Hand-over note, after the visit to the coastal service company

They look after wind farms and island substations, build most of their own field equipment, and now lose half a day on every crew transfer by boat. They want to build a passenger eVTOL air taxi for themselves: a five-seat lift-plus-cruise aircraft that rises on one set of rotors and travels on a wing. They plan 50 a year, for themselves and sister companies.

What they need:
- Five people including the pilot, payload 350 kg.
- Empty mass 1,870 kg, because their pads are rated for the loaded total.
- An 80 km hop at 180 km/h between charges, with about three minutes of hover.
- If one lift motor or one battery drops out, it must still hold a hover.
- It parks in existing bays, 16 m wide and 13 m long.
- Pads are small and gusty. It must take landings at 1.5 m/s of sink, and sometimes one side touches first.
- It lives outdoors in rain and salt air. Gulls are common, so the pilot must be safe from a 1 kg bird at cruise speed.
- It charges from their present 800 V DC posts, which give 200 A.

Their parts shop handles pieces up to 4.5 m long. The assembly hall has no such limit, and bought items can go straight there. They have no heavy presses and don't want to pay for any.

Outstation technicians have hand tools and a small hoist. They must be able to change a motor, its electronics or a battery without cutting into the airframe.

They aim at a build cost of about €900,000 each, at 50 a year. They have no preference on processes or suppliers.

The designer's answer:

**What the hover asks for**

With 350 kg aboard, the target mass is 2,220 kg, or 21.8 kN. Rotor wash on the wing and booms costs about 7% of the thrust. Eight lift rotors would then each give 21.8 / 0.93 / 8 = 2.9 kN. Ten give 2.3 kN each, within the 2.7 kN that a 2.8 m rotor makes on its motor's rated 370 N m. So there are ten.

Ten rotors must fit a 16 by 13 m bay. Five in line on each side would need over 14 m of length. I put three on each of two long booms, 1.5 m from the centre line, and two on each of two short pods at 4.4 m. The tightest pair of lift discs, left and right on the booms, clear each other by about 200 mm. The rotors' common centre lies at x 2,774. All four battery packs go under the cabin floor, which brings the loaded centre of gravity close to it.

Three fixed-pitch pushers drive the cruise, one behind each boom and one behind the cabin.

**Losing a motor or a battery**

Direct drive leaves out ten gearboxes. Each lift motor peaks at 555 N m, and at 540 N m the rotor gives 3,950 N. Each motor has its own inverter nearby.

One large battery would be simpler, but its loss ends the flight. Four 800 V packs of 40 kWh each have their own distribution box. A box feeds one boom rotor and the pod rotor diagonally across, so a dead box stops an opposed pair. The middle rotors hang on two boxes each. Hover takes about 480 kW, or 600 A. With one pack gone, ties between the boxes let the other three give 200 A each.

**One motor core for thirteen motors**

Lift and pusher motors differ in diameter and length, but share bearings, bearing liner, cover and encoder. That makes 650 sets a year instead of two smaller batches, which helps the cost.

Two 7210 angular-contact bearings carry a 42CrMo4 shaft. A rigid two-blade rotor bends its shaft to and fro in forward flight, so the shaft is solid up to its flange. The aluminium carrier would loosen its grip on the bearings when hot, so they sit in a shrunk steel liner.

**A wing built in pieces, with caps that aren't**

The span is 14.5 m and the shop takes 4.5 m. Pressed skins would need large tools and a large press. I choose carbon cloth infused with epoxy on one-sided tools, 2 mm thick, in panels of up to 3.5 m that join on 50 mm bonded joggles.

Bending must not cross those seams. Bought pultruded carbon caps run unbroken from tip to tip, straight into the assembly hall. At the root they are 125 and 87 mm wide and 6 mm thick. Half the lift, 10.9 kN at about 3 m, times 5.7 for a 3.8 g pull-up with a factor of 1.5, is 186 kN m. On a section of 39 × 10⁶ mm⁴ that gives 186 × 10⁶ × 146 / (39 × 10⁶) = 696 MPa, against 1,500. Four square carbon tubes do the same job in each boom.

Ribs and bulkheads are bakelite, cured in matched moulds. Most are small enough for a modest press; the cabin's rear bulkhead, at about 1.4 m², isn't. Their flanges need 0.6° of draft. Floors and flat covers are cut from phenolic laminate. The two frames just ahead of the legs take most of a landing and are milled from 7075, as their screws bear too hard for a moulding.

**Control surfaces**

Ailerons, elevators and rudders each have a 28 V servo, a pushrod and two hinges. The aileron is the largest: 1.4 m long and 190 mm in mean chord. I size it at 200 km/h, where the dynamic pressure is 1,890 Pa. All of that on its area, at half chord, gives 1,890 × 0.266 × 0.095 = 48 N m. The servo is rated at 60 and peaks at 100.

**Landing on two bows**

Oleo struts would add seals and upkeep. Instead the left and right legs are spliced into one 7075 bow that rocks in two yokes, once at the front and once at the rear. Legs are 50 mm thick and taper from 78 mm deep at the knee to 40 at the foot. The same leg serves left and right.

When one skid touches first, the heavy wing tries to roll off the cabin. I estimate 128 kN on one rear wing fitting. A 12 mm doubler in the rear spar and a 20 mm collar with sixteen M10 on the roof beams are meant to carry that into the bulkhead.

**Birds, rain and fire**

The windscreen is 6.5 mm polycarbonate and the front side panes are 5.5 mm. Acrylic is cheaper but brittle, so it stays in the doors and rear windows. Panes lap the skin from outside, so a strike presses them on to it.

Booms, pods, fins and skids have drain holes at their low points, and the gear frames, motor bells and clamp plates are anodised. Most other aluminium parts, such as legs and roof beams, are still bare in the model. Each pack sits in a welded stainless box with a gasketed lid, and vents through the belly.

**Cables, assembly and service**

Feeders leave the boxes behind the cabin bulkhead, rise into the wing, run between its spars through grommets in the ribs, and drop into booms and pods. Each flight computer has its own cable to every box.

Frames, packs, floors and seats are built up in a jig, and the cabin shells close round them. Legs and doors follow. The closed wing is bolted on from below, then the remaining panes go in. Booms, pods and canard come next, then cables and decks. Motors and rotors are last.

Every inverter is under a screwed hatch. A lift motor comes out upwards once its rotor and eight M10 are off. A pack leaves through a door once seats and floor are unscrewed. That is slow, but nothing is cut.

**Check against the brief**

- Five seats, 350 kg: met, at 70 kg a person. Heavier crews must leave a seat empty.
- Empty mass 1,870 kg: missed. The pieces add up to an estimated 2,130 kg, still to be weighed. All 2,130 − 1,870 = 260 kg must come off before release, because the pads are rated for the loaded total. The laminates are the first place to save, and smaller packs must yield the rest, at the cost of energy reserve. Battery modules weigh 4 kg a kWh, so even all 260 kg would leave 160 − 65 = 95 kWh for a hop that takes 85; whether such packs still give 200 A each in the last hover must be checked.
- Hover thrust: to be tested. At that heavier mass the rotors average 24.3 / 0.93 / 10 = 2.6 kN of their rated 2.7. That leaves about 3% for trim and for the pods' rotors, which lean inboard by 12°. Gusts on the pads need more: the buyer must give their speed, and the control margin must be worked out for it.
- Hover after a failure: missed by about 3% at the heavier mass. Eight rotors average 3.3 kN, but trim asks an estimated 4,060 N of the worst one, against 3,950. At the target mass the worst rotor would need 4,060 × 2,220 / 2,480 = 3,630 N, 8% less than it gives. As that rests on an estimate and on an unchanged balance, the mass saving and a tethered hover with one box off must both come before any passenger.
- 80 km at 180 km/h: to be tested. Rated pusher power is 3 × 40 kW. At 80% propeller efficiency that overcomes 1.9 kN of drag, so the aircraft needs a lift-to-drag ratio near 13. This is demanding with ten parked rotors, and beyond it the pushers run above their rating. At that drag, cruise and hover take about 85 of 160 kWh. The real drag must be worked out before release; if it is higher, the pushers need a higher continuous rating.
- Parking bay: met, at 14.5 by 11.65 m.
- Landing at 1.5 m/s: to be drop-tested. At the heavier mass the rear bow's legs reach about 390 MPa and its splice plates about 415, under 7075's yield of about 500.
- One side first: missed. With 128 kN up on one roof beam and down on the other, 300 mm apart, the rear collar's outermost screws take about 14 kN each. That is 235 MPa on the bulkhead's 6 mm of bakelite, far too much. Before release the bulkhead needs an aluminium plate glued to it here, so that the bond takes the load off the holes, and the joint must be proved under that load. The model still lacks this plate, and still has the heavier laminates and the full-size packs.
- 1 kg bird: to be tested.
- Rain and salt air: drained, but not yet protected. The bare aluminium must be anodised and, where it meets carbon, set on a ply of glass as the gear frames are, and the steel shafts, liners and screws coated, before a salt-spray test and release.
- 800 V, 200 A posts: met for current, through one 200 A inlet that reaches all four packs. The voltage isn't shown: full lithium-ion cells stand at 4.2 V against 3.7 nominal, so a pack needs 800 × 4.2 / 3.7 = 908 V. The buyer must say whether the posts reach that. If they do, the inlet, boxes and inverters, which are listed for 800 V, must be rated for it too; if not, the packs need fewer cells in series.
- Pieces up to 4.5 m: met. The longest made to drawing is the canard spar, at about 4 m.
- No heavy press: met for the skins, missed for the largest mouldings. The rear bulkhead's 1.4 m² at 5 MPa takes 7 MN, about 700 t. The tail frame takes nearly 300 t, and the canard spar and the skid halves need press beds 4 and 2.8 m long. All these must be moulded elsewhere.
- Service with hand tools: met for motors and electronics. A pack weighs about 170 kg, and getting it out through a door with a small hoist is to be tried.
- Cost: not costed, so €900,000 isn't shown; parts and labour must be priced before release. One-sided tools, the shared motor core, laser-cut plates and legs that fit either side serve it.

design.py (build123d, millimetres) builds the pieces and their assembly, and ends with product, the parts list, where each made piece names the folder of its shop programs. Its other words: bodies: what moves as one, the first standing still; joins: how the copies of a body hold; joints: a tree, each at 0 in the pose drawn; stops: copies that meet at the end of a range; loops: pins that close a linkage; couples: gears, screws, belts and cables; cables: drawn only; order: each copy with the way it comes from, and how far; show: about six seconds of the product at work; bends: pressed aside as the other moves; carries: the load of its use; yearly: how many are made in a year; spec: the ratings, loads, sizes and flows of such a product; drives: what moves each axis; tools: tool points with their payload; balances: it walks, flies, swims or balances. Part 1 of 6:

FILE: design.py
"""Five-seat lift-plus-cruise air taxi. x runs aft from the cabin's nose, y to the right, z up from the pad."""

import math
from collections import defaultdict
from functools import cache
from typing import NamedTuple

from build123d import *


# ---------------------------------------------------------------- shells
SKIN = 2  # wall of the skins, which are laid up on one-sided tools and infused
LAP, LAP_HEEL, LAP_EDGE = 50, 20, 0.03  # a panel's joggle: its reach under the next panel, its heel, and its distance along the section from rims and stiffeners
# Seams between panels, which are filled and faired; no tool is over 3,500 long
WING_SEAMS, CANARD_SEAMS = (1740, 4700), (1740,)  # their y on each side
CABIN_SEAM, KEEL_SEAMS, DECK_SEAMS, POD_SEAM = 2900, (1000, 4480), (-150, 6450), 4850  # their x
WING_LAPS, CABIN_LAPS = (0.3, 1.75), (850, 1980, 2032)  # how far joggles reach along a wing's section; z of their ends under and over the door
BOND, FIT = 0.15, 0.1  # bond line between faces, and at a plate's edge; real lines are 0.5 to 2, and edges are taped over 50 each way
PANEL, FRAME = 4, 6  # bulkheads and webs; main frames and floor
FLANGE, FLANGE_WALL, DRAFT = 30, 2.5, 0.6  # bonded flanges of ribs and frames
SEAM = 1  # gap where the wing passes through the cabin's roof; its sealant isn't drawn
SURFACE_TOLERANCE = 0.06  # modelling tolerance of the large faired surfaces

# Shape tables are control rows: a surface meets the first and the last, and is faired along the others.
# A fullness of 0.55 gives an ellipse, 1 a square with round corners.
# Cabin: x, half width, top, bottom, widest line, fullness above and below it
CABIN = [
    (10, 20, 1040, 1000, 1020, 0.55, 0.55), (14, 120, 1130, 910, 1020, 0.55, 0.55), (100, 270, 1250, 810, 1030, 0.55, 0.58), (310, 420, 1410, 700, 1060, 0.55, 0.6),
    (650, 560, 1660, 570, 1110, 0.59, 0.63), (1150, 660, 1930, 480, 1190, 0.62, 0.66), (1750, 710, 2180, 470, 1260, 0.6, 0.66), (2400, 720, 2210, 470, 1300, 0.6, 0.66),
    (2600, 720, 2210, 475, 1300, 0.6, 0.66), (3150, 720, 2210, 515, 1300, 0.6, 0.66), (3350, 720, 2210, 570, 1300, 0.6, 0.66), (3800, 645, 2190, 700, 1400, 0.58, 0.6),
    (4300, 500, 2130, 870, 1510, 0.55, 0.55), (4750, 380, 2020, 1030, 1560, 0.55, 0.55), (5300, 260, 1920, 1230, 1610, 0.55, 0.55), (5730, 168, 1828, 1425, 1638, 0.55, 0.55),
    (5900, 132, 1782, 1518, 1650, 0.55, 0.55), (5950, 132, 1782, 1518, 1650, 0.55, 0.55)]

# Booms and pods: x, half width at the chine, top, bottom, fullness of the deck
BOOM_Y, BOOM_CHINE, BOOM_HUMP = 1500, 2380, 2555
POD_Y, POD_CHINE, POD_HUMP, POD_WAIST, POD_WAIST_X = 4400, 2420, 2655, 2458, (2560, 5520)  # between the motors the chine rises to the wing's chord
BOOM_MOTORS, POD_MOTORS = (-1760, 1360, 5950), (2050, 6270)
POD_CANT = 12  # the pods' rotors lean inboard by this angle, and their humps with them
CHINE_LEAN = 10  # the sides lean in from the chine by this angle
BOOM_PLAIN, POD_PLAIN = (228, 2505, 2050, 0.6), (210, 2545, 2190, 0.6)
HUMP = [(0, 1, 0.95), (100, 1, 0.95), (210, 1, 0.75), (310, 0.25, 0.6), (460, 0, 0.6), (560, 0, 0.6), (640, 0, 0.6)]  # distance from the motor, part of the rise, fullness


def hump(x):
    half, deck, bottom, _ = BOOM_PLAIN
    return [(x + way * run, half, deck + (BOOM_HUMP - deck) * rise, bottom, full) for way, steps in ((-1, HUMP[:0:-1]), (1, HUMP)) for run, rise, full in steps]


BOOM = [
    (-2230, 14, 2392, 2366, 0.55), (-2220, 60, 2420, 2320, 0.55), (-2110, 140, 2480, 2230, 0.6), (-1970, 205, 2555, 2190, 0.75), (-1860, 228, 2555, 2170, 0.95), (-1760, 228, 2555, 2160, 0.95),
    (-1660, 228, 2555, 2150, 0.95), (-1550, 228, 2555, 2135, 0.75), (-1420, 228, 2510, 2115, 0.6), (-1150, 228, 2505, 2080, 0.6), *[(x, *BOOM_PLAIN) for x in (-850, -700, -600, 0)],
    *hump(BOOM_MOTORS[1]), *[(x, *BOOM_PLAIN) for x in (2700, 3300, 3900, 4800)], *hump(BOOM_MOTORS[2])[:-3],
    (6420, 228, 2505, 2050, 0.6), (6700, 200, 2510, 2130, 0.6), (7050, 160, 2512, 2215, 0.58), (7450, 135, 2512, 2245, 0.55), (7640, 132, 2512, 2248, 0.55)]
POD = [
    (1440, 14, 2432, 2406, 0.55), (1450, 55, 2455, 2365, 0.55), (1600, 140, 2540, 2275, 0.55), (1830, 215, 2655, 2220, 0.75), (1950, 240, 2655, 2205, 0.95), (2050, 242, 2655, 2195, 0.95),
    (2150, 240, 2655, 2190, 0.95), (2265, 230, 2655, 2190, 0.75), (2390, 218, 2570, 2190, 0.6), *[(x, *POD_PLAIN) for x in (2600, 2750, 2850, 3400, 3950, 4500, 5100, 5500, 5600)],
    (5700, 210, 2560, 2190, 0.6), (5920, 217, 2585, 2190, 0.6), (6055, 230, 2655, 2200, 0.75), (6170, 240, 2655, 2210, 0.95), (6270, 242, 2655, 2225, 0.95),
    (6370, 236, 2655, 2240, 0.95), (6490, 205, 2655, 2265, 0.75), (6630, 130, 2535, 2310, 0.55), (6850, 50, 2465, 2385, 0.55), (6930, 14, 2432, 2406, 0.55)]
BOOM_SPLIT, POD_SPLIT = 3300, 3950  # the decks end inside the wing
LONGERON, LONGERON_X, LONGERON_AT = (20, 2, 6000), -650, (0.2, 0.68)  # square carbon tubes in a boom's keel: side, wall and length; their front end; their places along each half of the section
LONGERON_BED, LONGERON_PLAY = 0.22, 0.5  # the bond under a tube's middle; its room in the bulkheads' notches
MOTOR_HOLE = 368
VENT_SIZE, VENT_ROW, TAIL_VENT_ROW = (56, 28), (120, 0.7), (85, 0.5)  # a row's pitch, and its share of the half width
BOOM_VENTS, POD_VENTS = ((-1080, 7, VENT_ROW), (60, 7, VENT_ROW), (5000, 3, VENT_ROW)), ((2440, 4, VENT_ROW), (5640, 3, VENT_ROW), (6580, 3, TAIL_VENT_ROW))  # first x and count of each row
OUTLET_SIZE = (150, 60)  # cooling air and rain leave under each lift inverter
DRAIN = 8  # a hole at the low point of each other bay that rain gets into
DRAINS = {"Boom": (-1590, 430, 1530, 5030, 5778, 6200), "Pod": (2220, 6100, 6500), "Fin": (7150,), "Skid": (1090, 3400, 3590)}  # their x; a boom's last one drains through the fin
HATCH_T, HATCH_LAP, HATCH_SCREW = 1.8, 27, 14  # service covers: thickness, lap, and the screws' distance from the opening
RIVET_HOLE, RIVET_HEAD = 6, 0.8  # a cover lies on its rivet nuts' heads; the 1.2 foam tape that it squeezes to their height isn't drawn
HATCH_GAP = RIVET_HEAD + FIT
DECK_HATCH, CONE_HATCH, HATCH_SHIFT = (410, 160), (410, 240), 75  # their middles lie so far from an inverter's bulkhead
AIR_INLET, AIR_INLET_SHIFT = (190, 36, 100, 32), 90  # flush inlets for the pushers: length, width at nose and throat, depth; ahead of the hatch's middle
AIR_INLET_WALL, AIR_INLET_LIP, AIR_INLET_STEP = 3, 20, 5
MOTOR_INLET_AT = (5660, 1635)  # x and z of the inlet on each side of the tail cone

# Wing and canard, right half: y, leading edge, chord, height of the chord
WING = [
    (0, 2480, 2040, 2130), (200, 2480, 2040, 2130), (350, 2480, 2040, 2130), (500, 2480, 2040, 2130), (800, 2620, 1860, 2250), (1150, 2745, 1680, 2370), (1500, 2830, 1555, 2395),
    (1900, 2930, 1485, 2404), (3000, 3205, 1360, 2428), (4100, 3480, 1235, 2452), (4550, 3600, 1170, 2462), (4750, 3690, 1110, 2472), (5550, 4050, 878, 2512), (6350, 4410, 646, 2552),
    (6550, 4500, 588, 2562), (6900, 4760, 420, 2630), (7130, 5060, 210, 2725), (7220, 5190, 120, 2760)]
CANARD = [
    (0, -2080, 800, 2445), (100, -1935, 670, 2440), (200, -1900, 665, 2435), (700, -1725, 640, 2410), (1200, -1550, 615, 2385), (1300, -1515, 610, 2380), (1500, -1465, 590, 2380),
    (1750, -1390, 530, 2380), (2000, -1230, 380, 2380), (2160, -1050, 190, 2380), (2220, -970, 100, 2380)]
WING_FOIL, CANARD_FOIL, CANARD_END_FOIL = (0.095, 0.045), (0.12, 0.02), (0.08, 0.05)  # height above and below the chord, in chords
CANARD_CAMBERED = (200, 2000)  # here it has 5% camber, so that 200 km/h takes 11 of the elevator's 25 degrees; the probe's root and the tips are plainer
TRAILING, TRAILING_LAND = 2, 10  # half the thickness of a trailing edge; its bonded width
NOSE_DOUBLER = 1.5  # more plies in the sharp nose of a lower skin
FRONT_SPAR, REAR_SPAR = (0.8, 0.93), (1.46, 1.4)  # web and flange tip along the section, on which 1 is the crest and 2 the trailing edge
SPAR_WEB, SPAR_CAP = 3, 0.006  # the thickness of the canard spar's flanges is in chords
WING_CAP = (6, 2)  # thickness of the carbon caps on the wing's spars, out to the booms and from the pods on
WING_SPAR_END, CANARD_SPAR_END = 6900, 2000
WING_RIB_END, CANARD_RIB_END, TIP_RIB = 1.38, 1.5, (0.5, 1.35, 70)  # along the section; the tip rib's two ends and its depth
PROBE_TUBE, PROBE_ROOT, PROBE_LENGTH, PROBE_RISE, PROBE_HEAD = (40, 2), -2030, (1260, 200), 2, 200  # its length lies ahead of and behind the root

# Fin: z, leading edge, chord, half thickness
FIN = [
    (985, 6930, 360, 16), (1010, 6800, 470, 28), (1100, 6730, 490, 34), (1200, 6650, 570, 40), (1500, 6450, 820, 54), (1750, 6300, 1012, 68), (1950, 6110, 1235, 86), (2050, 5800, 1562, 100),
    (2130, 5500, 1875, 110), (2330, 5300, 2108, 120)]
FIN_SPAR_X, FIN_SPAR_Z, FIN_SPAR_SLOT, FIN_CABLE_X = 6880, (1090, 2130), 132, 6935

# Control surfaces: the two ends along the span, the chord behind the hinge at each, the travel each way
AILERON, ELEVATOR, RUDDER = ((4900, 6300), (235, 145), 20), ((330, 1200), (175, 165), 25), ((1210, 2100), (175, 200), 25)
FLAP_WALL, FLAP_MOUTH, FLAP_CUT, FLAP_GAP = 2, 8, -10, 6  # mouth and cut are measured aft from the hinge line
NOSE_SPAR_X, HINGE_SPAR_X, HINGE_SPAR_TIP, HINGE_SPAR_PAST = 12, -24, -38, 25  # their front faces
HINGE_INSET, HINGE_SCREW_Y, HINGE_BASE = 120, 30, 4
SERVO_SIZE, SERVO_AXIS, SERVO_SCREW_Y, SERVO_ARM, LINK_Y = (100, 120, 34), -104, 45, 72, 73
SERVO_ARM_T, SERVO_HATCH = 11, (-140, -40, -68, 86)  # the opening's x from the hinge line and y from the servo's middle
HORN, HORN_X = (40, 50, 10, 64), 40  # foot, upright, wall and length of the angle
HORN_PIN, HORN_PIN_X, HORN_SCREW = 40, 20, (16, 27)  # it has a pin hole for each hand
ARM_SLOT = (-124, -42, 22)  # front, rear and width


# ---------------------------------------------------------------- undercarriage
class Leg(NamedTuple):
    fairing: list  # z, middle in x and y, chord, width
    x: float  # of the spring leg's middle plane at the pad
    rake: float
    seam: float  # how far up the leg its fairing ends, and the cabin's stub begins
    sill: tuple  # z of its slot in the skin, at the front and the rear face
    foot: tuple  # z of the bolts in its foot
    yoke: tuple  # the lower edge of its front end, from the leg's arm; the lower and upper z of its rear end


FRONT_LEG = Leg([(124, 957, 1049, 184, 111), (400, 778, 791, 270, 140), (690, 590, 520, 390, 190), (800, 525, 417, 500, 265), (1000, 452, 208, 652, 380)], 1038, 33, 760, (759, 745), (58, 80), (3, 712, 792))
REAR_LEG = Leg([(142, 3485, 1045, 290, 105), (400, 3460, 821, 365, 140), (660, 3402, 595, 500, 185), (780, 3345, 491, 670, 250), (1000, 3250, 300, 960, 380)], 3490, 0, 690, (740, 745), (62, 92), (-62, 745, 866))
# Left and right legs are spliced into one bow, which rocks in two yokes and bends from skid to skid.
# At 2,220 kg the rear bow stands at 120 MPa; a landing at 2 m/s bends it 100 and to 490 MPa, and the shoes' sliding on the pad damps it.
LEG_T, LEG_DEPTH, LEG_ARM_Z, LEG_FOOT_R, LEG_END, LEG_KNEE_R = 50, 78, 799, 20, (2, 46), (120, 160)  # the end's y and depth; the knee's inner and outer radius
LEG_BOLTS, LEG_SLOT_TOP, GEAR_PLATE = (35, 255), 843, (110, 60, 12)  # the bolts' y; the top of the slot in the skin; a splice plate's depth at middle and ends, and its thickness
FOOT_BOLT, CABIN_SLOT_PLAY, SKID_SLOT_PLAY = 12, 5, 0.5  # the thread of a foot's bolts; room ahead of and behind a leg, which springs in the cabin's skin and stands still in the skid
YOKE_Y, YOKE_T, YOKE_FRONT, YOKE_EDGES, YOKE_SCREW_EDGE = 300, 20, 85, (-62, 67), 13  # front end, lower and upper edge are measured from the leg's arm
YOKE_PORTS = ((660, 796, 70), (770, 785, 60), (880, 774, 50), (990, 763, 40))  # x, z and diameter of the front yoke's lightening holes
FAIRING_WALL, FAIRING_GAP, SKID_BLOCK, FOOT_RIB_Z, TOP_RIB_Z = 3, 10, 20, 70, 60  # the ribs stand so far from the fairing's ends
SKID_Y, SKID_WALL, SHOE_SIZE, SHOE_X = 1110, 6, (140, 36, 3), (1200, 3500)
# Skid: x, half width, top, bottom
SKID = [(860, 24, 116, 76), (868, 54, 120, 50), (930, 58, 120, 20), (1040, 58, 120, 3), (1120, 54, 78, 3), (1200, 48, 64, 3), (1280, 44, 62, 3), (1360, 40, 62, 3),
        *[(x, 32, 62, 16) for x in (1440, 1520, 1600, 3050, 3130, 3210)], (3290, 46, 70, 3), (3340, 58, 138, 3), (3420, 58, 138, 3), (3570, 58, 138, 3), (3642, 54, 138, 3), (3650, 26, 110, 25)]
# Radome under the nose: x, half width, depth under its rim
RADOME_Z, ALTIMETER_X = 640, 1420
RADOME = [(930, 30, 40), (945, 120, 150), (1050, 170, 215), (1280, 175, 220), (1500, 170, 215), (1590, 120, 170), (1600, 30, 60)]
RADOME_HATCH = (1300, (340, 140))  # x and size
TAIL_AERIALS, AERIAL_BASE, BUMPER_X, TIP_LIGHT = {"Radio aerial": 4790, "Transponder aerial": 5490}, (150, 80), 7050, 30
CAMERA_X, CAMERA = 440, (44, 100)  # under the nose: its ball's diameter, and its drop
POST_AERIAL_X, POST_AERIAL = 3190, (30, 390)  # on the wing's centre line, 960 outside the nearest rotor discs
CHARGE_AT, CHARGE_CAP = (4460, 1270), 90  # x and z on the left of the tail cone
CHARGE_FLANGE, CHARGE_CIRCLE, CHARGE_BODY = (150, 28), 124, (70, 80)  # diameter and depth
BELLY_DRAINS, BELLY_DRAIN = (1900, 4100, 5150), 20
PLUG_HOLES, PLUG_HOLE = (1250, 2250), (180, 160)  # under the packs' plugs and service plugs; the radome covers the first, a hatch the second

# ---------------------------------------------------------------- glazing and doors
SCREEN_T, FRONT_PANE_T, SIDE_PANE_T = 6.5, 5.5, 4  # windscreen and front panes face the birds
GLASS_Y, GLASS_Z, GLASS_LEAN, GLASS_YAW = 560, 1300, 5, (-3, 4.5)  # each side pane's rim lies in a plane: the door's, and the turn of the front and rear ones
SCREEN_FOOT, SCREEN_TOP = (150, 1285), (1560, 2070)  # the windscreen's rim, in x and z
DOOR_FRONT, DOOR_REAR, PANE_GAP, DOOR_GAP = 2140, 3640, (7, 8), 6
# Openings under the panes, in x and z
FRONT_OPENING = [(660, 1060), (800, 1380), (1400, 1730), (2080, 1920), (2080, 860), (1000, 900)]
DOOR_OPENING = [(2170, 880), (2170, 1935), (2450, 1965), (3250, 1965), (3600, 1900), (3600, 1040), (3150, 880)]
REAR_OPENING = [(3710, 1120), (3710, 1830), (4120, 1640), (4120, 1380)]
SCREEN_OPENING = [(370, 1440), (1300, 1960), (1300, 2150), (370, 1600)]
OPENING_R, DOOR_FRAME, DOOR_FRAME_T, LATCH_STILE, DOOR_RIB = 60, 95, 8, 40, (8, 40)  # the frame is wider at the latch; its rib's thickness, and depth under the skin
HEADER, HEADER_DEPTH, HINGE_BLOCK = (40, 2), 65, (60, 30, 20)  # a tube carries the door's hinges on blocks: their eye, neck and thickness
PANE_SPACER, PANE_PLAY = (10, SIDE_PANE_T + 0.5), 2.5  # the hinges clamp the frame through spacers, round which the pane has room to move
SHOOT_AT, SHOOT_CASE, SHOOT_BOLT, SHOOT_THROW = (3555, 1085), (60, 30, 18), (10, 68), 32  # a second latch: the bolt's square, and its reach from the case's middle
KEEPER_X, KEEPER = 3618, (22, 40, 8)
DOOR_HINGES, DOOR_HINGE_Z, DOOR_SCREW_Z, DOOR_SCREW_PITCH, DOOR_RANGE = (2640, 3110), 1998, ((2016,), (1940, 1910)), 40, 60  # two rows of screws keep the open door from prying its leaves off
HANDLE_AT, HANDLE_LENGTH, LATCH_BARREL, LATCH_DEPTH, TONGUE, STRIKER = (2225, 1400), 200, 22, SKIN + 8.8, (90, 60, 36, 8), (40, 60, 8)  # the tongue's reach, lever, width and thickness
STRIKER_RAMP, STRIKER_BED = 30, 0.4  # it is bedded in paste with the door latched, which sets the door flush
DOOR_SEAL = (9, 10)  # free width and depth; the door's gap squeezes it by a third
STRUT_X, STRUT_Z, STRUT_DEPTH, STRUT_POST, STRUT_LUG = 2190, (1500, 1800), (47, 32), 25, (30, 25, 36)  # the gas spring's two pins, under the skin
LUG_SINK = 14  # a countersunk screw under the pane holds the lug to the door's frame

# ---------------------------------------------------------------- airframe joints
HARDPOINT, HARDPOINT_DROP, HARDPOINT_Y = (32, 70), 100, 60  # blocks that are screwed to the spars' webs; their pads lie under the chord by the drop
HARDPOINT_ROWS, HARDPOINT_SCREW_Y, HARDPOINT_EDGE = {"Wing fitting": (70, 105, 140, 175), "Hardpoint": (88, 116)}, 20, 14  # the screws' heights above the pad
CANARD_BLOCK, CANARD_DROP, CANARD_BLOCK_Y, CANARD_BOLT_X, CANARD_SCREW = (50, 40, 120), 80, 110, -1225, (17, 102)  # the screws' x and z in the block
ROOF_BEAM_Y, BEAM, ROOF_BEAM_DEPTH, ROOF_BEAM_END = 150, 40, 60, 3755
BEAM_WEB_T, BEAM_WEB = 10, [(2135, 45), (2790, 130), (2970, 130), (3615, 45)]  # x and depth of the plates on each side of a roof beam
# A collar ties both roof beams to a frame: its size, its top above the beams, its screws' y, and their rows under the beams' tops. The rear one carries the wing's roll when one skid lands first.
COLLARS = {"Beam collar": ((530, 92, 10), 16, (90, 205, 245), (30,)), "Rear beam collar": ((610, 130, 20), 24, (90, 205, 245, 285), (20, 85))}
SPAR_DOUBLER = (186, 12)  # height and thickness of the plate that backs both rear fittings
SADDLE_LENGTH, SADDLE_SCREW_Y, BOLT_ACCESS = 270, 60, 27
WING_SADDLE, WING_SADDLE_SCREWS = (210, 60), (-88, -30, 30, 88)
RIB_OFFSET, ROOT_RIB, CARRIER_RIB = CANARD_BLOCK[1] / 2 + FIT, 225, 140
# Ribs: y of the web's outer face and the diameter of the cable hole
BOOM_RIBS, POD_RIBS = ([y + way * CARRIER_RIB for way in (-1, 1)] for y in (BOOM_Y, POD_Y))
DUCT_HOLE, DUCT_RISE, AIR_HOLE = 100, 75, 100  # the duct runs above the keel's bottom by the rise
WING_RIBS = [*((y, DUCT_HOLE) for y in (ROOT_RIB, 850, *BOOM_RIBS, 2450, 3400, POD_RIBS[0])), (POD_RIBS[1], 60), (5300, 60), (6200, 40), (WING[-1][0], 6)]
KINK_RIB, KINK_SAG = 480, 0.2  # where the wing bends upward, a rib as thick as a frame turns the forces of skins and spar caps; the upper skin sags so far over its flange
CANARD_RIBS = [(270, 26, 0.45), *((BOOM_Y + way * CANARD_BLOCK_Y - RIB_OFFSET, 26, 0) for way in (-1, 1))]  # the root rib's flanges lean further, as the camber grows there
WING_CABLE_SHARE, CANARD_CABLE_SHARE = 0.43, 0.56  # of the chord
RISER_X, RISER_Y, DROP_HOLE = 3880, 56, 120  # cables rise into the wing behind the cabin's bulkhead, and drop into the booms

# ---------------------------------------------------------------- motors: z from the mouth of the bearing seat
MOUNT_T, MOUNT_REACH, MOUNT_ARM, MOUNT_DROP, MOUNT_RING = 15, 213, 160, 62, (190, 250)  # the motor's z = 0 lies under the hump's top by the drop
MOUNT_SCREWS, MOUNT_STRAP, PILOT_DEPTH = (-69, -27, 27, 69), (164, 26), 3  # the straps spread the screws' clamp over the bulkheads
TAIL_SCREWS = (-120, -50, 50, 120)  # across each half of a tail: they pass through the skin into the edge of the pusher's mount
BEARING = (50, 90, 20)  # ISO 15, 7210
BEARING_Z, BEARING_SHOULDER, LOCKNUT = 10, 80, (70, 11)  # KM10 on M50 x 1.5
TAB_WASHER, KEYWAY = (61, 74, 1.25, 5.8), (6.4, 21, 2.5)  # MB10: rim, tabs, thickness, width of a tab; the keyway's width, floor and corner radius
LINER_D, LINER_SHRINK, COVER_NIP, DOWEL, DOWEL_PRESS = 98, 0.1, 0.5, (4, 20), 0.02  # the steel liner stays tight to 105 C; the cover bears on the bearings, not on the carrier
DOWEL_SLOT = 5  # a magnet ring's second dowel stands in a radial slot
CARRIER_TOP, STATOR_TOP, POCKET_FLOOR, POCKET_R, SPOKE, CARRIER_RIM, CARRIER_RECESS = 58, 54, 8, 62, 8, 6, 130
FLANGE_Z, FLANGE_T, FLANGE_D, SPIGOT_D, SPIGOT_TOP, SHAFT_END, SHAFT_BORE = 60, 12, 140, 60, 105, -3, 36
SHAFT_FLOOR, SEAT_FILLET, FLANGE_FILLET = FLANGE_Z + FLANGE_T, 1, 4  # a rigid two-blade rotor bends its shaft to and fro in transition, so only the spigot is hollow; a 7210 clears R1
STUB_D, STUB_END, MAGNET, MAGNET_SEAT = 12, -9.5, (6, 3), 1  # the magnet stands proud, so that the steel doesn't shunt its field
BELL_Z, BELL_T, BELL_SPOKE, HUB_T, CLAMP_T, RING_STATIONS = FLANGE_Z + FLANGE_T, 10, 20, 25, 8, 12
BLADE_EDGE = 0.4  # thickness of a blade's edges
HUB_Z = BELL_Z + BELL_T
COVER_D, COVER_CIRCLE, COVER_FLOOR, COVER_WALL, COVER_RELIEF, CHIP_ROOM = 124, 110, -14, 8, 42, 2.5  # the encoder's chip faces the magnet, 1.3 away
BOARD_D, BOARD_T, BOARD_CIRCLE, BOARD_PLUG, THERMISTOR_PLUG = 64, 1.6, 52, (0, -16), (0, 18)


class Motor(NamedTuple):
    foot: float  # z of the carrier's mounting face
    bore: float  # of the stator
    gap: float  # diameter of the air gap
    outside: float
    poles: int
    teeth: int
    circle: float  # of the mounting screws
    screws: int  # in the mount, and in the hub
    screw: int
    hub_circle: float
    hub: float
    window: tuple  # inner and outer radius of the bell's windows
    air: tuple  # holes in the carrier's floor: diameter, circle, and their angles from each screw
    pilot: float  # diameter of the spigot under the foot
    blade: list  # radius, width, thickness, pitch, rise


LIFT = Motor(-10, 260, 330, 352, 40, 36, 220, 8, 10, 120, 150, (78, 158), (22, 158, (0,)), MOUNT_RING[0] - 0.4,
             [(0, 124, 20, 0, 0), (80, 124, 20, 0, 0), (115, 124, 20, 0, 0), (210, 130, 22, 13, 4), (400, 215, 23, 22, 14), (700, 205, 19, 17, 14), (1050, 170, 15, 12, 14), (1330, 130, 10, 9.5, 14), (1400, 90, 7, 9, 14)])
PUSHER = Motor(-40, 190, 230, 250, 28, 24, 158, 6, 8, 101.6, 130, (71, 108), (18, 153, (-16, 16)), 0,  # SAE 1 propeller flange
               [(0, 100, 20, 0, 0), (70, 100, 20, 0, 0), (135, 90, 20, 0, 0), (200, 80, 22, 35, 10), (320, 110, 19, 42, 20), (520, 115, 13, 32, 20), (740, 85, 8, 24, 20), (820, 45, 5, 21, 20)])
SPINNER, SPINNER_WALL, SPINNER_NOTCH = [(123, 5), (122, 39), (66, 230), (6, 395)], 2, (104, 25)  # radius, height above the bell
SPINNER_PLATE = 2 * (SPINNER[1][0] - SPINNER_WALL) - 0.4  # room for the scatter of laser and mould; four screws centre the spinner on it
LIFT_AZIMUTHS = ((33, -35, 10, -35, -95), (-10, -10, 10, 0, 12))  # left and right: boom front, middle, rear, pod front, rear
PUSHER_AZIMUTHS = (-50, 10, 50)  # left, right, cabin
INVERTER, INVERTER_SCREWS, INVERTER_PLUGS = (260, 150, 45), (110, 30), ((-75, -25, 25, 75), -45)
INVERTER_FINS, FIN_PITCH, FIN_COUNT, FINS_Y, INVERTER_FAN = (2, 96, 40), 8, 29, 24, (92, 25)
BOOM_INVERTERS, POD_INVERTERS = (-560, 450, 5080), (3060, 4950)  # the bulkheads that carry them
BULKHEADS = {"Boom": (1, 2, 3, 4, 4, 5, 5, 6, 6, 4, 5, 7), "Pod": (1, 2, 3, 4, 4, 3, 5, 6)}  # which piece stands at each station, from the nose
BOOM_INVERTER_Z, POD_INVERTER_Z, FIN_INVERTER_Z, TAIL_INVERTER_Z = 2340, 2430, 2385, 1650

# ---------------------------------------------------------------- cabin
FLOOR_Z, FLOOR_FRONT, FLOOR_GAP, GEAR_HOLE = 875, 700, 4, (3430, 315)  # the hole lies over the rear legs' bolts: its front edge and half width
LOW_FRAMES, PILLAR_X, BULKHEAD_X, TAIL_FRAME_X, GEAR_FRAME_TOP = (1110, 3160), 2114, 3660, 4700, 880
GEAR_FRAME_R = 4  # the cutter's radius, between web and flange
PILLAR_DEPTH, HEADER_Z, BULKHEAD_TOP, RISER_Z, TAIL_DUCT_Z = 72, 1920, 2048, 1900, 1830
PACK, PACK_SHEET, PACK_FLANGE, PACK_LIP, PACK_BEND = (950, 400, 228), 0.6, 22, 12, 1
PACK_GASKET, PACK_SQUEEZE, PACK_LINER = 1, 0.2, 1.5  # the liner insulates the lid, and passes the floor's load to the modules' cases
PACK_RIM = 2 * PACK_SHEET + PACK_GASKET - PACK_SQUEEZE
PACK_RAIL, PACK_SCREW_X, PACK_SCREW_Y, RAIL_PAST = (20, 50), (-470, -280, -90, 100, 330, 470), 212, 10
FLOOR_RAIL_X, LEDGER, LEDGER_SCREWS = (1085, 3365), (980, 20), (60, 400, 472)  # a ledger ties the rails to each frame
FLOOR_PACKS, FLOOR_PACK_Y = (1615, 2640), 226  # all four lie under the floor, which puts the centre of gravity at the rotors' middle
FLOOR_PACK_Z = FLOOR_Z - FRAME - PACK_RIM  # top of the rails: the same screws hold seat rails, floor, lids and packs
BAY_HATCH, TAIL_AIR_PORT = (1310, 400, 460), (1400, 280, 170)  # z, width and height of the openings in the bulkhead and the tail frame
MODULE, MODULE_PITCH, MANAGER_LENGTH, MANAGER_X = (210, 390, 227), 214, 84, -428
MANAGER_STUBS, STUB_LENGTH = ((60, 30), (0, 40), (-60, 30)), 16  # y and diameter of the plug, the burst vent and the service plug
VENT_PIPE, VENT_PIPE_HOLE = (45, 1.5, 150), 46  # it leads a burst vent out through the belly
MODULE_POST, POST, POST_CHANNEL = (75, 120), (24, 8), (36, 20)  # posts and straps lie in channels, 12 under the module's top
SEAT_RAIL, SEAT_TRACK, SEAT_BOLTS, AISLE_Z = (30, 25, 916), 260, 380, 1400
SEATS = ((3160, -280), (3160, 280), (2360, -280), (2360, 280), (1525, 0))
CONSOLE_AT, STICK_AT, STICK_ARM, FOOT_SCREWS = (780, 0), (1040, 370), 220, 70
BOX, BOX_Y, BOX_Z, BOX_SCREWS = (260, 160, 100), 370, (1660, 1330), (100, 50)  # distribution boxes, one for each pack: across, high, deep
RESERVE, RESERVE_Z = (190, 130, 110), 1070  # the 28 V batteries, under the boxes
COMPUTER, COMPUTER_Y, COMPUTER_Z, COMPUTER_SCREWS, RADIO_Z = (130, 100, 50), (-150, 0, 150), 960, 100, 1660


# ================================================================ faired surfaces
X, Y, Z = Vector(1, 0, 0), Vector(0, 1, 0), Vector(0, 0, 1)
FAR, LEAN = 9000, math.tan(math.radians(DRAFT))


def flipped(point):
    return Vector(point.X, -point.Y, point.Z)


def padded(rows):
    return [[2 * p - q for p, q in zip(rows[0], rows[1])], *rows, [2 * p - q for p, q in zip(rows[-1], rows[-2])]]


def through_rows(rows):
    """The control rows of a surface that passes through these."""
    wide = padded(rows)
    return [[(q * 8 - p - r) / 6 for p, q, r in zip(*three)] for three in zip(wide, wide[1:], wide[2:])]


def faired(rows, u):
    """The row at u, which counts control rows, on their cubic B-spline."""
    k = max(min(int(u), len(rows) - 2), 0)
    t = u - k
    near = padded(rows[max(k - 1, 0) : k + 3])[min(k, 1) :][:4]
    return [(p * (1 - t) ** 3 + q * (3 * t**3 - 6 * t * t + 4) + r * (1 + 3 * t + 3 * t * t - 3 * t**3) + s * t**3) / 6 for p, q, r, s in zip(*near)]


def root(rising, low, high, steps=28):
    for _ in range(steps):
        middle = (low + high) / 2
        low, high = (middle, high) if rising(middle) < 0 else (low, middle)
    return low


def row_at(rows, station):
    firsts = [row[:1] for row in rows]
    return faired(rows, root(lambda u: faired(firsts, u)[0] - station, 0, len(rows) - 1))


def along_section(points, v):
    """The point at v, 0 to 2, on a section of two cubic arcs."""
    k = min(int(v), 1)
    t, (p, q, r, s) = v - k, points[3 * k : 3 * k + 4]
    return p * (1 - t) ** 3 + q * (3 * t * (1 - t) ** 2) + r * (3 * t * t * (1 - t)) + s * t**3


def part_of(points, start, end):
    """The control points of the part of a section's arc that lies between two values of v."""
    k, part = int(min(start, end)), []
    for n in range(4):
        row = points[3 * k : 3 * k + 4]
        for v in [start] * (3 - n) + [end] * n:
            row = [a + (b - a) * (v - k) for a, b in zip(row, row[1:])]
        part += row
    return part


def arcs(count, first=0):
    """Which of a section's points make each of its curves: four points are three lines; more are cubic arcs, and one left over adds a line."""
    step = 1 if count == 4 else 3
    return [list(range(first + k, first + min(k + step + 1, count))) for k in range(0, count - 1, step)]


def outline(row, parts):
    return Wire([Edge.make_bezier(*(row[k] for k in part)) if len(part) > 2 else Edge.make_line(row[part[0]], row[part[1]]) for part in parts])


def loft_rows(net, parts, caps, reach=slice(None)):
    """A solid faired along the control rows of net. parts: the curves of a section; caps: the loops of curves that close its start and its end."""
    rows, spans = padded(net), []
    for a, b, c, d in list(zip(rows, rows[1:], rows[2:], rows[3:]))[reach]:
        span = [[(p + q * 4 + r) / 6 for p, q, r in zip(a, b, c)], [(q * 2 + r) / 3 for q, r in zip(b, c)], [(q + r * 2) / 3 for q, r in zip(b, c)], [(q + r * 4 + s) / 6 for q, r, s in zip(b, c, d)]]
        way = (span[3][0] - span[0][0]).normalized()
        if all((q - p).cross(way).length < 1e-7 for row in span[1:] for p, q in zip(span[0], row)):  # straight stretches are one ruled face
            span = [spans.pop()[0] if spans and len(spans[-1]) == 2 else span[0], span[3]]
        spans.append(span)
    faces = [Face.make_bezier_surface([[row[k] for k in part] for row in span]) for span in spans for part in parts]
    faces += [Face(outline(row, loop)) for row, loops in zip((spans[0][0], spans[-1][-1]), caps) for loop in loops]
    return Solid(Shell(faces))


def between(outer, inner, closed=(False, False), reach=slice(None)):
    """The wall between two nets, joined along their rims."""
    n, m = len(outer[0]), len(inner[0])
    parts = arcs(n) + arcs(m, n) + [[0, n], [n - 1, n + m - 1]]
    shut = [arcs(n) + [[0, n - 1]], arcs(m, n) + [[n, n + m - 1]], [[0, n], [n, n + m - 1], [n + m - 1, n - 1], [n - 1, 0]]]
    return loft_rows([a + b for a, b in zip(outer, inner)], parts, [shut if end else [parts] for end in closed], reach)


class Surface:
    """One half of a shell, as a net of control points. Each row runs from rim to rim; along, across and out are its three directions."""

    def __init__(self, net, along, across, out, closed=(False, False)):
        self.net, self.along, self.across, self.out, self.closed = net, along, across, out, closed

    @cache
    def inset(self, depth):
        """The surface that lies depth further in, with its rims on the same parting."""
        net, rows = [], padded(self.net)
        blunt = [n for end, pair in zip(self.closed, ((0, 1), (len(self.net) - 2, len(self.net) - 1))) if end for n in pair]
        for n, (before, row, after) in enumerate(zip(rows, rows[1:], rows[2:])):
            line = []
            for k, point in enumerate(row[:7]):
                ways = [(b - a).normalized() for a, b in zip(row[max(k - 1, 0) : k + 1], row[max(k, 1) : min(k + 2, 7)])]
                run = ways[0] + ways[-1]
                normal = (self.out * run.dot(self.across) - self.across * run.dot(self.out)).normalized()
                drift = after[k] - before[k]
                shift = depth * min(math.hypot(1, drift.dot(normal) / drift.dot(self.along)), 1 if n in blunt else 3) / (run.length / 2)
                line.append(point - (normal * shift if 0 < k < 6 else self.across * (shift / normal.dot(self.across))))
            if len(row) == 8:  # a blunt trailing edge
                line[6:] = [row[7] - self.across * TRAILING_LAND] if depth > 0 else [row[6] - (self.across + self.out) * depth, row[7] - self.across * depth]
                if depth > 0 > self.out.Z:
                    line[1] -= self.out * min(NOSE_DOUBLER, (line[1] - line[0]).dot(self.out) / 2)
            net.append(line)
        for end, first, second, way in zip(self.closed, (0, -1), (1, -2), (1, -1)):
            if end:
                net[first], net[second] = ([p + self.along * (way * depth * share) for p in net[k]] for k, share in ((first, 1.2), (second, 1)))
        return Surface(net, self.along, self.across, self.out, self.closed)

    @cache
    def raised(self, height):
        """The face of a sheet of even thickness that lies on this surface."""
        at = lambda u, v: along_section(faired(self.net, u), v)

        def lift(u, v):
            normal = (at(u + 0.01, v) - at(u - 0.01, v)).cross(at(u, v + 0.01) - at(u, v - 0.01)).normalized()
            flat = normal - self.along * normal.dot(self.along)
            return flat * (height / max(flat.dot(normal), 0.3))

        lifts = through_rows([bezier_through([lift(u, k / 3) for k in range(7)]) for u in range(len(self.net))])
        return Surface([[point + step for point, step in zip(*rows)] for rows in zip(self.net, lifts)], self.along, self.across, self.out, self.closed)

    def reach(self, start=-FAR, end=FAR):
        """The spans that lie between the control rows at two stations, or next beyond them."""
        stations = [row[0].dot(self.along) for row in self.net]
        return slice(max(sum(s <= start for s in stations) - 1, 0), min(sum(s < end for s in stations), len(stations) - 1))

    def ends(self, reach):
        return self.closed[0] and not reach.start, self.closed[1] and reach.stop == len(self.net) - 1

    def halved(self):
        """The same surface in four arcs a section."""
        net = [row[:1] + [point for k in range(4) for point in part_of(row, k / 2, (k + 1) / 2)[1:]] for row in self.net]
        return Surface(net, self.along, self.across, self.out, self.closed)

    def shell(self, inner, start, end):
        reach = self.reach(start, end)
        return between(self.net, inner.net, self.ends(reach), reach)

    def solid(self, start=-FAR, end=FAR, skirt=0):
        """The body under the surface; with a skirt it runs straight on past the parting."""
        net = [row + [row[-1] - self.out * skirt, row[0] - self.out * skirt] for row in self.net] if skirt else self.net
        n = len(self.net[0])
        parts = arcs(n) + [[k, (k + 1) % len(net[0])] for k in range(n - 1, len(net[0]))]
        return loft_rows(net, parts, [[parts], [parts]], self.reach(start, end))

    @cache
    def table(self):
        return [[row[0].dot(self.along), *(value for point in row for value in point)] for row in self.net]

    @cache
    def section(self, station):
        values = row_at(self.table(), station)[1:]
        return [Vector(values[k : k + 3]) for k in range(0, len(values), 3)]

    def under(self, point):
        """The point of the surface that lies straight out from point, or in from it."""
        row = self.section(point.dot(self.along))
        spread = [p.dot(self.across) for p in row]
        return along_section(row, root(lambda v: along_section(spread, v) - point.dot(self.across), 0, 2))

    def tangent(self, point):
        """The plane that touches the surface there, with its x along the length."""
        a, b = ((self.under(point + way) - self.under(point - way)) for way in (self.along, self.across))
        normal = a.cross(b)
        return Plane(self.under(point), x_dir=a, z_dir=normal * math.copysign(1, normal.dot(self.out)))

    def height(self, frame, x, y):
        """Where the surface crosses a line along the frame's z."""
        z = 0
        for _ in range(4):
            point = frame.from_local_coords((x, y, z))
            z += (self.under(point) - point).dot(frame.z_dir)
        return z

    @cache
    def line(self, v):
        return [along_section(row, v) for row in self.net]

    def crossing(self, plane, v, height=0):
        """Where the surface's line at v passes through a plane, in that plane."""
        axes, origin = (plane.z_dir, plane.x_dir, plane.y_dir), plane.origin
        line = [[(point - origin).dot(axis) for axis in axes] for point in self.line(v)]
        return Vector(row_at(line if line[-1][0] > line[0][0] else line[::-1], height)[1:])

    def level(self, plane, y, start=0, end=2):
        """The v between start and end at which the surface passes the plane's y."""
        way = math.copysign(1, (self.crossing(plane, end) - self.crossing(plane, start)).Y)
        return root(lambda v: way * (self.crossing(plane, v).Y - y), start, end, 16)

    def fit(self, plane, thickness, start=0, end=2, count=32, passes=1):
        """The edge of a flat plate that stands on plane inside this surface, a bond line away from it. A thick plate that stands aslant takes two passes."""
        curves = [[self.crossing(plane, start + (end - start) * k / count, height) for k in range(count + 1)] for height in (0, thickness / 2, thickness)]
        curves = [[(point, (curve[min(k + 1, count)] - curve[max(k - 1, 0)]).cross(Z).normalized()) for k, point in enumerate(curve)] for curve in curves]
        way = math.copysign(1, curves[0][count // 2][1].dot(plane.to_local_coords(plane.origin + self.out)))
        room = lambda a: min(way * (b - a).dot(normal) for b, normal in (min(curve, key=lambda spot: (spot[0] - a).length) for curve in curves))
        edge = curves[0]
        for _ in range(passes):
            edge = [(a + normal * (way * (room(a) - FIT)), normal) for a, normal in edge]
        return [a for a, _ in edge]

    def mirrored(self):
        return Surface([[flipped(p) for p in row] for row in self.net], *map(flipped, (self.along, self.across, self.out)), self.closed)

    def moved(self, place):
        turn = Plane(place)
        return Surface([[turn.from_local_coords(p) for p in row] for row in self.net], *(turn.from_local_coords(v) - turn.origin for v in (self.along, self.across, self.out)), self.closed)


def arch(left, right, high, full_left, full_right, lean):
    """Two quarters, from -left over the crown to right, whose sides lean in for draft."""
    inward = [min(math.tan(math.radians(lean)) * high * full, half * (1 - full) + 0.12 * half) for half, full in ((left, full_left), (right, full_right))]
    return [(-left, 0), (inward[0] - left, high * full_left), ((inward[0] - left) * full_left, high), (0, high), ((right - inward[1]) * full_right, high), (right - inward[1], high * full_right), (right, 0)]


def foil(lead, chord, high, rim=0):
    """Half an aerofoil with its crest at 30% of the chord."""
    return [(lead + chord * run, rise) for run, rise in ((0, rim), (0.002, 0.6 * high + 1), (0.13, high + 1), (0.3, high + 1), (0.5, high + 1), (0.75, 0.53 * high + TRAILING), (1, TRAILING), (1, rim))]


def wing_halves(rows, heights, closed):
    """The upper (1) and the lower (-1) half of a wing, from tip to tip. heights gives the aerofoil at y."""
    rows = [(-y, *rest) for y, *rest in rows[:0:-1]] + rows
    return {way: Surface([[Vector(s, y, z + way * t) for s, t in foil(lead, chord, heights(y)[way < 0] * chord, BOND / 3)] for y, lead, chord, z in rows], Y, X, Z * way, (closed, closed))
            for way in (1, -1)}


def carrier_halves(rows, chine, closed, cant=0):
    """The deck (1) and the keel (-1) of a right-hand boom or pod, about y = 0. chine gives their parting's height at x."""
    hump = max(row[2] for row in rows)
    slope = lambda x, top: math.tan(math.radians(cant)) / (top - chine(x)) * (top == hump)
    deck = [[Vector(x, s, chine(x) + t * (1 + s * slope(x, top))) for s, t in arch(half, half, top - chine(x), full, full, CHINE_LEAN)] for x, half, top, _, full in rows]
    keel = [[Vector(x, s, chine(x) - t) for s, t in arch(half, half, chine(x) - bottom, 0.58, 0.58, CHINE_LEAN)] for x, half, _, bottom, _ in rows]
    return {1: Surface(deck, X, Y, Z, closed), -1: Surface(keel, X, Y, -Z, closed)}


def blade_half(rows, way, side):
    """The upper (1) or lower (-1) surface of a two-blade rotor about its hub's middle. way: 1 thrusts along +z, -1 along -z."""
    net = []
    for radius, width, thick, pitch, rise in rows:
        runs = (-0.5, -0.47, -0.1, 0.2, 0.37, 0.495, 0.5) if radius else (-0.5, -0.48, -0.25, 0, 0.25, 0.48, 0.5)
        high = thick * (0.5 + 0.18 * side * way * bool(pitch))
        net.append([Vector(radius, width * s, rise + side * (high * t + BLADE_EDGE / 2) + way * width * s * math.tan(math.radians(pitch))) for s, t in zip(runs, (0, 0.5, 1, 1, 1, 0.5, 0))])
    return Surface([[Vector(-p.X, -p.Y, p.Z) for p in row[::-1]] for row in net[:0:-1]] + net, X, Y, Z * side, (True, True))


HULL = Surface([[Vector(x, -t, mid + s) for s, t in arch(mid - bottom, top - mid, half, below, above, 0.8)] for x, half, top, bottom, mid, above, below in CABIN], X, Z, -Y, (True, False))  # the left half
FIN_HALF = {way: Surface([[Vector(s, -way * t, z) for s, t in foil(lead, chord, half)] for z, lead, chord, half in FIN], Z, X, -Y * way, (True, False)) for way in (1, -1)}  # 1 is the left half
SKID_HALF = Surface([[Vector(x, -t, (top + bottom) / 2 + s) for s, t in arch((top - bottom) / 2, (top - bottom) / 2, half, 0.9, 0.7, 1)] for x, half, top, bottom in SKID], X, Z, -Y, (True, True))

RADOME_DISH = Surface([[Vector(x, s, RADOME_Z - t) for s, t in arch(half, half, deep, 0.7, 0.7, 3)] for x, half, deep in RADOME], X, Y, -Z, (True, True))
BELLY = Surface([row[3:0:-1] + [flipped(p) for p in row[:4]] for row in HULL.net], X, Y, -Z)
WING_HALF = wing_halves(WING, lambda y: WING_FOIL, False)
CANARD_HALF = wing_halves(CANARD, lambda y: CANARD_FOIL if CANARD_CAMBERED[0] <= abs(y) <= CANARD_CAMBERED[1] else CANARD_END_FOIL, True)
BOOM_HALF = carrier_halves(BOOM, lambda x: BOOM_CHINE, (True, False))
POD_HALF = carrier_halves(POD, lambda x: POD_WAIST if POD_WAIST_X[0] < x < POD_WAIST_X[1] else POD_CHINE, (True, True), POD_CANT)


# ================================================================ common features
TAP_DRILL = {3: 2.5, 4: 3.3, 5: 4.2, 6: 5, 8: 6.8, 10: 8.5, 12: 10.2, 16: 14}
CLEARANCE = {3: 3.2, 4: 4.5, 5: 5.5, 6: 6.6, 8: 8.5, 10: 10.5, 12: 13, 16: 17}
PITCH = {3: 0.5, 4: 0.7, 5: 0.8, 6: 1, 8: 1.25, 10: 1.5, 12: 1.75, 16: 2, 40: 1.5, 50: 1.5}
UP = (Align.CENTER, Align.CENTER, Align.MIN)


def block(x0, x1, y0, y1, z0, z1):
    return Solid.make_box(x1 - x0, y1 - y0, z1 - z0, Plane((x0, y0, z0)))


def rod(diameter, start, way, length):
    return Solid.make_cylinder(diameter / 2, length, Plane(start, z_dir=way))


def plug(diameter, middle, way, reach):
    return rod(diameter, middle - way * reach, way, 2 * reach)


def prism(corners, way, radius=0):
    face = Face(Wire.make_polygon(corners))
    return Solid.extrude(face.fillet_2d(radius, face.vertices()) if radius else face, way)


def window(middle, size, reach, radius=0):
    """A rectangular cutter along z."""
    return prism([middle + Vector(a * size[0] / 2, b * size[1] / 2, -reach) for a, b in ((-1, -1), (1, -1), (1, 1), (-1, 1))], Z * (2 * reach), radius)


def circle_of(count, diameter, start=0.5):
    return [(diameter / 2 * math.cos(turn), diameter / 2 * math.sin(turn)) for turn in (2 * math.pi * (k + start) / count for k in range(count))]


def corners_of(x, y, middle=(0, 0)):
    return [(middle[0] + a * x, middle[1] + b * y) for a in (-1, 1) for b in (-1, 1)]


def edged(*runs):
    """A flat face. Each run of points is one corner, or a curve of arcs; lines join the runs, and ends that nearly meet become one."""
    runs, edges = [list(run) for run in runs], []
    for before, run in zip(runs[-1:] + runs, runs):
        if (run[0] - before[-1]).length < 1.5:
            before[-1] = run[0] = min(before[-1], run[0], key=lambda p: abs(p.X))
    for before, run in zip(runs[-1:] + runs, runs):
        if run[0] != before[-1]:
            edges.append(Edge.make_line(before[-1], run[0]))
        for a, b, c in zip(run[::2], run[1::2], run[2::2]):
            edges.append(Edge.make_three_point_arc(a, b, c) if (b - a).cross((c - a).normalized()).length > 0.02 else Edge.make_line(a, c))
    return Face(Wire(edges))


def other_side(run):
    return [Vector(-p.X, p.Y, p.Z) for p in run[::-1]]


class Drilled(NamedTuple):
    """A drilled hole, tapped as deep as thread, and countersunk as wide as sink."""

    at: Vector
    along: Vector
    d: float
    depth: float
    thread: float = 0
    sink: float = 0

    def cutters(self):
        at, along = Vector(self.at), Vector(self.along)
        blind = [rod(TAP_DRILL[self.d], at, along, self.depth)] if 0 < self.thread < self.depth else []
        cone = [Solid.make_cone(self.sink / 2 + 1, 0, self.sink / 2 + 1, Plane(at - along, z_dir=along))] if self.sink else []
        return [rod(self.d, at - along, along, (self.thread or self.depth) + 1), *blind, *cone]


def drilled(holes):
    return [cutter for hole in holes for cutter in hole.cutters()]


def oblong(width, height, radius, middle=(0, 0)):
    with BuildSketch(mode=Mode.PRIVATE) as sketch:
        with Locations(middle):
            RectangleRounded(width, height, radius)
    return sketch.face()


def plate(outline, thickness, holes=(), slots=(), drilling=()):
    """A flat piece. holes: x, y, diameter; slots: x, y, width, height."""
    with BuildPart() as flat:
        with BuildSketch():
            add(outline)
            for x, y, d in holes:
                with Locations((x, y)):
                    Circle(d / 2, mode=Mode.SUBTRACT)
            for x, y, width, height in slots:
                with Locations((x, y)):
                    Rectangle(width, height, mode=Mode.SUBTRACT)
        extrude(amount=thickness)
        if drilling:
            add(drilled(drilling), mode=Mode.SUBTRACT)
    return flat.part


class Seams(NamedTuple):
    """Where a shell is divided, before and beyond its main panel. That one is number 0; each other has joggles on the edge toward it."""

    before: tuple = ()
    beyond: tuple = ()

    def number(self, station):
        return sum(station > seam for seam in self.beyond) - sum(station < seam for seam in self.before)

    def ends(self, number):
        start, end = [-FAR, *self.before, *self.beyond, FAR][number + len(self.before) :][:2]
        return start + BOND * (number <= 0), end - BOND * (number >= 0)


def each_side(seams):
    return Seams(tuple(-y for y in seams[::-1]), seams)


def clear_of(stiffeners, start=LAP_EDGE, end=2 - LAP_EDGE):
    """The stretches of a section that lie between stiffeners."""
    marks = [start, *(v for low, high in sorted(map(sorted, stiffeners)) for v in (low - LAP_EDGE, high + LAP_EDGE)), end]
    return list(zip(marks[::2], marks[1::2]))


class Moulded(NamedTuple):
    """A half shell. pierced: openings along the pull; notched: bodies that pass through its rim; holes are drilled afterwards. laps: the stretches of its section that have joggles at a seam."""

    surface: Surface
    pierced: list = ()
    notched: list = ()
    holes: list = ()
    inner: Surface = None
    span: tuple = (-FAR, FAR)
    seams: Seams = Seams()
    laps: list = ()

    def inside(self):
        return self.inner or self.surface.inset(SKIN)

    def layer(self, station, walls, start, end):
        """A stretch of the section, so many walls under the outside."""
        along, cuts = self.surface.along, [start, *(range(int(start) + 1, math.ceil(end)) or [(start + end) / 2]), end]
        row = [a + (b - a) * walls for a, b in zip(self.surface.section(station), self.inside().section(station))]
        row = [point + along * (station - point.dot(along)) for point in row]
        return [point for k, ends in enumerate(zip(cuts, cuts[1:])) for point in part_of(row, *ends)[k > 0 :]]

    def joggles(self, number):
        """Each is a heel on the panel's inside, and a tongue that lies a bond line under the next panel."""
        way, under = math.copysign(1, number), 1 + BOND / SKIN
        seam = self.seams.ends(number)[number < 0]
        return [between(*(through_rows([self.layer(seam + way * run, walls, *lap) for run in runs]) for walls in (top, under + 1)))
                for lap in self.laps for top, runs in ((0.5, (0, LAP_HEEL)), (under, (-LAP, -LAP / 2, 0)))]


def moulding(form, number=0):
    """A shell, or one of its panels."""
    with BuildPart() as half:
        add(form.surface.shell(form.inside(), *form.span))
        if any(form.seams):
            add(block(*(value for way in form.surface.along for value in (form.seams.ends(number) if way else (-FAR, FAR)))), mode=Mode.INTERSECT)
        if number:
            add(form.joggles(number))
        for cutters in (form.notched, form.pierced, drilled(form.holes)):
            if cutters:
                add(cutters, mode=Mode.SUBTRACT)
    return toleranced(half.part)


def toleranced(part):
    for corner in part.vertices():
        corner.wrapped.TShape().Tolerance(SURFACE_TOLERANCE)
    return part


def mirrored(part):
    with BuildPart() as other:
        add(mirror(part, Plane.XZ, mode=Mode.PRIVATE))
    return other.part


class Hatch(NamedTuple):
    """A service opening in a shell, and the cover that is screwed over it. Corners and screws lie roughly on the shell."""

    shell: Surface
    opening: list
    cover: list
    screws: list
    slots: list = ()
    gap: float = HATCH_GAP

    def cutter(self, corners=None, reach=30):
        return prism([corner - self.shell.out * reach for corner in corners or self.opening], self.shell.out * (2 * reach), 12)

    def seats(self):
        """For each screw: the face under its head, and that under its rivet nut's."""
        for spot in map(self.shell.inset(-self.gap - HATCH_T).tangent, self.screws):
            yield spot, spot.offset(self.shell.height(spot, 0, 0))

    def shell_holes(self):
        return [Drilled(seat.origin, -seat.z_dir, RIVET_HOLE, SKIN + 1) for _, seat in self.seats()]

    def form(self):
        """The cover is cut from a patch of the shell's surface."""
        shell, middle = self.shell, sum(self.cover, Vector()) / 4
        along, across = (way * (max((corner - middle).dot(way) for corner in self.cover) + 15) for way in (shell.along, shell.across))
        onto = lambda out, point: point + shell.out * (shell.inset(-out).under(point) - point).dot(shell.out)
        outer, inner = (Surface(through_rows([bezier_through([onto(out, middle + along * (a / 7) + across * (b / 3)) for b in range(-3, 4)]) for a in range(-7, 8)]), shell.along, shell.across, shell.out)
                        for out in (self.gap + HATCH_T, self.gap))
        waste = self.cutter([middle + (along * a + across * b) * 2.5 for a, b in ((-1, -1), (1, -1), (1, 1), (-1, 1))], 200).cut(self.cutter(self.cover, 210))
        return Moulded(outer, self.slots, [waste], [Drilled(spot.origin, -spot.z_dir, CLEARANCE[4], HATCH_T + 1) for spot, _ in self.seats()], inner)


def hatch_on(shell, near, size, count=3, vented=False, domed=False):
    """An oblong hatch with count screws along each side. A vented one has a flush air inlet in its cover; a domed one rests on the rims of its nuts."""
    (length, width), middle = size, shell.under(near)
    spot = lambda a, b: middle + shell.along * a + shell.across * b
    corners = lambda lap: [spot(a * (length / 2 + lap), b * (width / 2 + lap)) for a, b in ((-1, -1), (1, -1), (1, 1), (-1, 1))]
    hatch = Hatch(shell, corners(0), corners(HATCH_LAP), [spot((k / (count - 1) - 0.5) * (length - 40), way * (width / 2 + HATCH_SCREW)) for k in range(count) for way in (-1, 1)],
                  gap=HATCH_GAP + 2 * FIT * domed)
    return hatch._replace(slots=[inlet_mouth(shell, inlet_frame(hatch))]) if vented else hatch


def inlet_mouth(shell, frame):
    run, nose, throat, _ = AIR_INLET
    return prism([frame.from_local_coords((a * run / 2, b / 2)) - shell.out * 18 for a, b in ((-1, -nose), (1, -throat), (1, throat), (-1, nose))], shell.out * 33, 5)


def inlet_frame(hatch):
    return hatch.shell.tangent(sum(hatch.opening, Vector()) / 4 - X * AIR_INLET_SHIFT)


def air_inlet(face, frame):
    """The ramp and the walls of a flush inlet, which are bonded behind its mouth along face."""
    run, nose, throat, depth = AIR_INLET

    def duct(start, end, wall, top):
        sizes = [(x, (nose + (throat - nose) * (x / run + 0.5)) / 2 + wall, -AIR_INLET_STEP - (depth - AIR_INLET_STEP) * (x / run + 0.5) - wall) for x in (start, end)]
        return Solid.make_loft([Wire.make_polygon([(x, -half, floor), (x, half, floor), (x, half, top), (x, -half, top)]) for x, half, floor in sizes], ruled=True)

    with BuildPart() as inlet:
        add(duct(-run / 2 - 2 * AIR_INLET_WALL, run / 2 + AIR_INLET_LIP, AIR_INLET_WALL, 10))
        add(duct(-run / 2, run, 0, 20), mode=Mode.SUBTRACT)
        add(face.moved(frame.location.inverse()).solid(-run, run), mode=Mode.INTERSECT)
    return inlet.part


def face_at(x, way=1):
    """A face of a bulkhead that looks aft (1) or forward (-1), with y up."""
    return Plane((x, 0, 0), x_dir=Y * way, z_dir=X * way)


class Tray(NamedTuple):
    """A flanged frame. Its web lies on plane, and its flange follows the shell along the plane's z. runs: the shell's arcs on one side, from the keel line up."""

    plane: Plane
    thickness: float
    runs: list
    top: float = 0  # where it is cut off
    holes: list = ()  # x, y, diameter
    slots: list = ()  # x, y, width, height
    notches: list = ()  # the frames of longerons that pass through its edge
    milled: bool = False  # it has no draft, and a round corner under its flange
    jigged: bool = False  # its screws stand far apart, so their holes are drilled after the cure

    def edge(self, z, count=6):
        points = []
        for surface, start, end in self.runs:
            run = [surface.inset(SKIN + FIT).crossing(self.plane, start + (end - start) * k / count, z) for k in range(count + 1)]
            run = [Vector(abs(p.X) * (abs(p.X) > 1), p.Y, z) for p in run]
            points = points[:-1] + [min(points[-1:] + run[:1], key=lambda p: p.X)] + run[1:]
        return points

    def body(self, wall=0):
        """The outside, or the hollow that lies a wall further in. Where the shell gives no draft, the flange leans in toward the web."""
        depth, closed, net, lean = self.thickness + FLANGE, len(self.runs) > 1, ([], []), 0 if self.milled else LEAN
        tips = self.edge(depth)
        line = [other_side(tips)[-2], *tips, other_side(tips)[1] if closed else tips[-1]]
        for before, tip, after, heel in zip(line, tips, line[2:], self.edge(0)):
            inward = Z.cross(after - before).normalized()
            given = (heel - tip).dot(inward)
            heel += inward * max(depth * lean - given, 0)
            shift = inward * (wall * math.hypot(1, max(given, 0) / depth))
            net[0].append(tip + shift)
            net[1].append(tip + shift + (heel - tip) * (FLANGE / depth if wall else 1))
        net = [row + other_side(row)[closed:-1] for row in map(bezier_through, net)]
        count, side = len(net[0]), arcs(len(tips))
        parts = side + [[-k % count for k in part] for part in side] + [[len(tips) - 1, len(tips)]] * (not closed)
        solid = loft_rows(net, parts, [[parts], [parts]])
        if wall and self.milled:
            floor = solid.faces().sort_by(Axis.Z)[0]
            solid = solid.fillet(GEAR_FRAME_R, floor.edges().sort_by(Axis.Y)[:-1])
        return solid.split(Plane((0, self.top, self.thickness), z_dir=(0, 1, -lean)), Keep.BOTTOM) if self.top else solid

    def bars(self):
        """They widen toward the flange's tip."""
        half, depth = LONGERON[0] / 2 + LONGERON_PLAY, self.thickness + FLANGE
        ring = lambda at, z, more: Wire.make_polygon([self.plane.to_local_coords(at.from_local_coords((a, b * (half + more)))).project_to_plane(Plane.XY.offset(z))
                                                      for a, b in ((-2 * half, -1), (half + more, -1), (half + more, 1), (-2 * half, 1))])
        return [Solid.make_loft([ring(at, 0, 0), ring(at, depth, depth * LEAN)], ruled=True) for at in self.notches]

    def drilling(self):
        return [Drilled((x, y, 0), Z, d, self.thickness) for x, y, d in self.holes if self.jigged and d <= CLEARANCE[10]]

    def pins(self):
        if self.milled:
            return [rod(d, (x, y, 0), Z, self.thickness) for x, y, d in self.holes]
        grown = self.thickness * LEAN
        slot = lambda x, y, width, height, z, more: Wire.make_polygon([(x + a * (width / 2 + more), y + b * (height / 2 + more), z) for a, b in ((-1, -1), (1, -1), (1, 1), (-1, 1))])
        return [Solid.make_cone(d / 2 + grown, d / 2, self.thickness, Plane((x, y, 0))) for x, y, d in self.holes if not self.jigged or d > CLEARANCE[10]] + [
            Solid.make_loft([slot(*sizes, 0, grown), slot(*sizes, self.thickness, 0)], ruled=True) for sizes in self.slots]


def bezier_through(points):
    """The control points of cubic arcs, each of which passes through four of these."""
    controls = points[:1]
    for a, b, c, d in zip(*(points[k::3] for k in range(4))):
        controls += [(b * 18 - a * 5 - c * 9 + d * 2) / 6, (c * 18 - d * 5 - b * 9 + a * 2) / 6, d]
    return controls


def flanged(tray):
    with BuildPart() as frame:
        add(tray.body())
        add([tray.body(FLANGE_WALL), *tray.pins(), *tray.bars(), *drilled(tray.drilling())], mode=Mode.SUBTRACT)
    return frame.part


# ================================================================ control surfaces
def chord_point(halves, station, share):
    """The point midway between the skins at that share of the chord."""
    row = halves[1].section(station)
    point = row[0] + (row[-1] - row[0]) * share
    return (halves[1].under(point) + halves[-1].under(point)) / 2
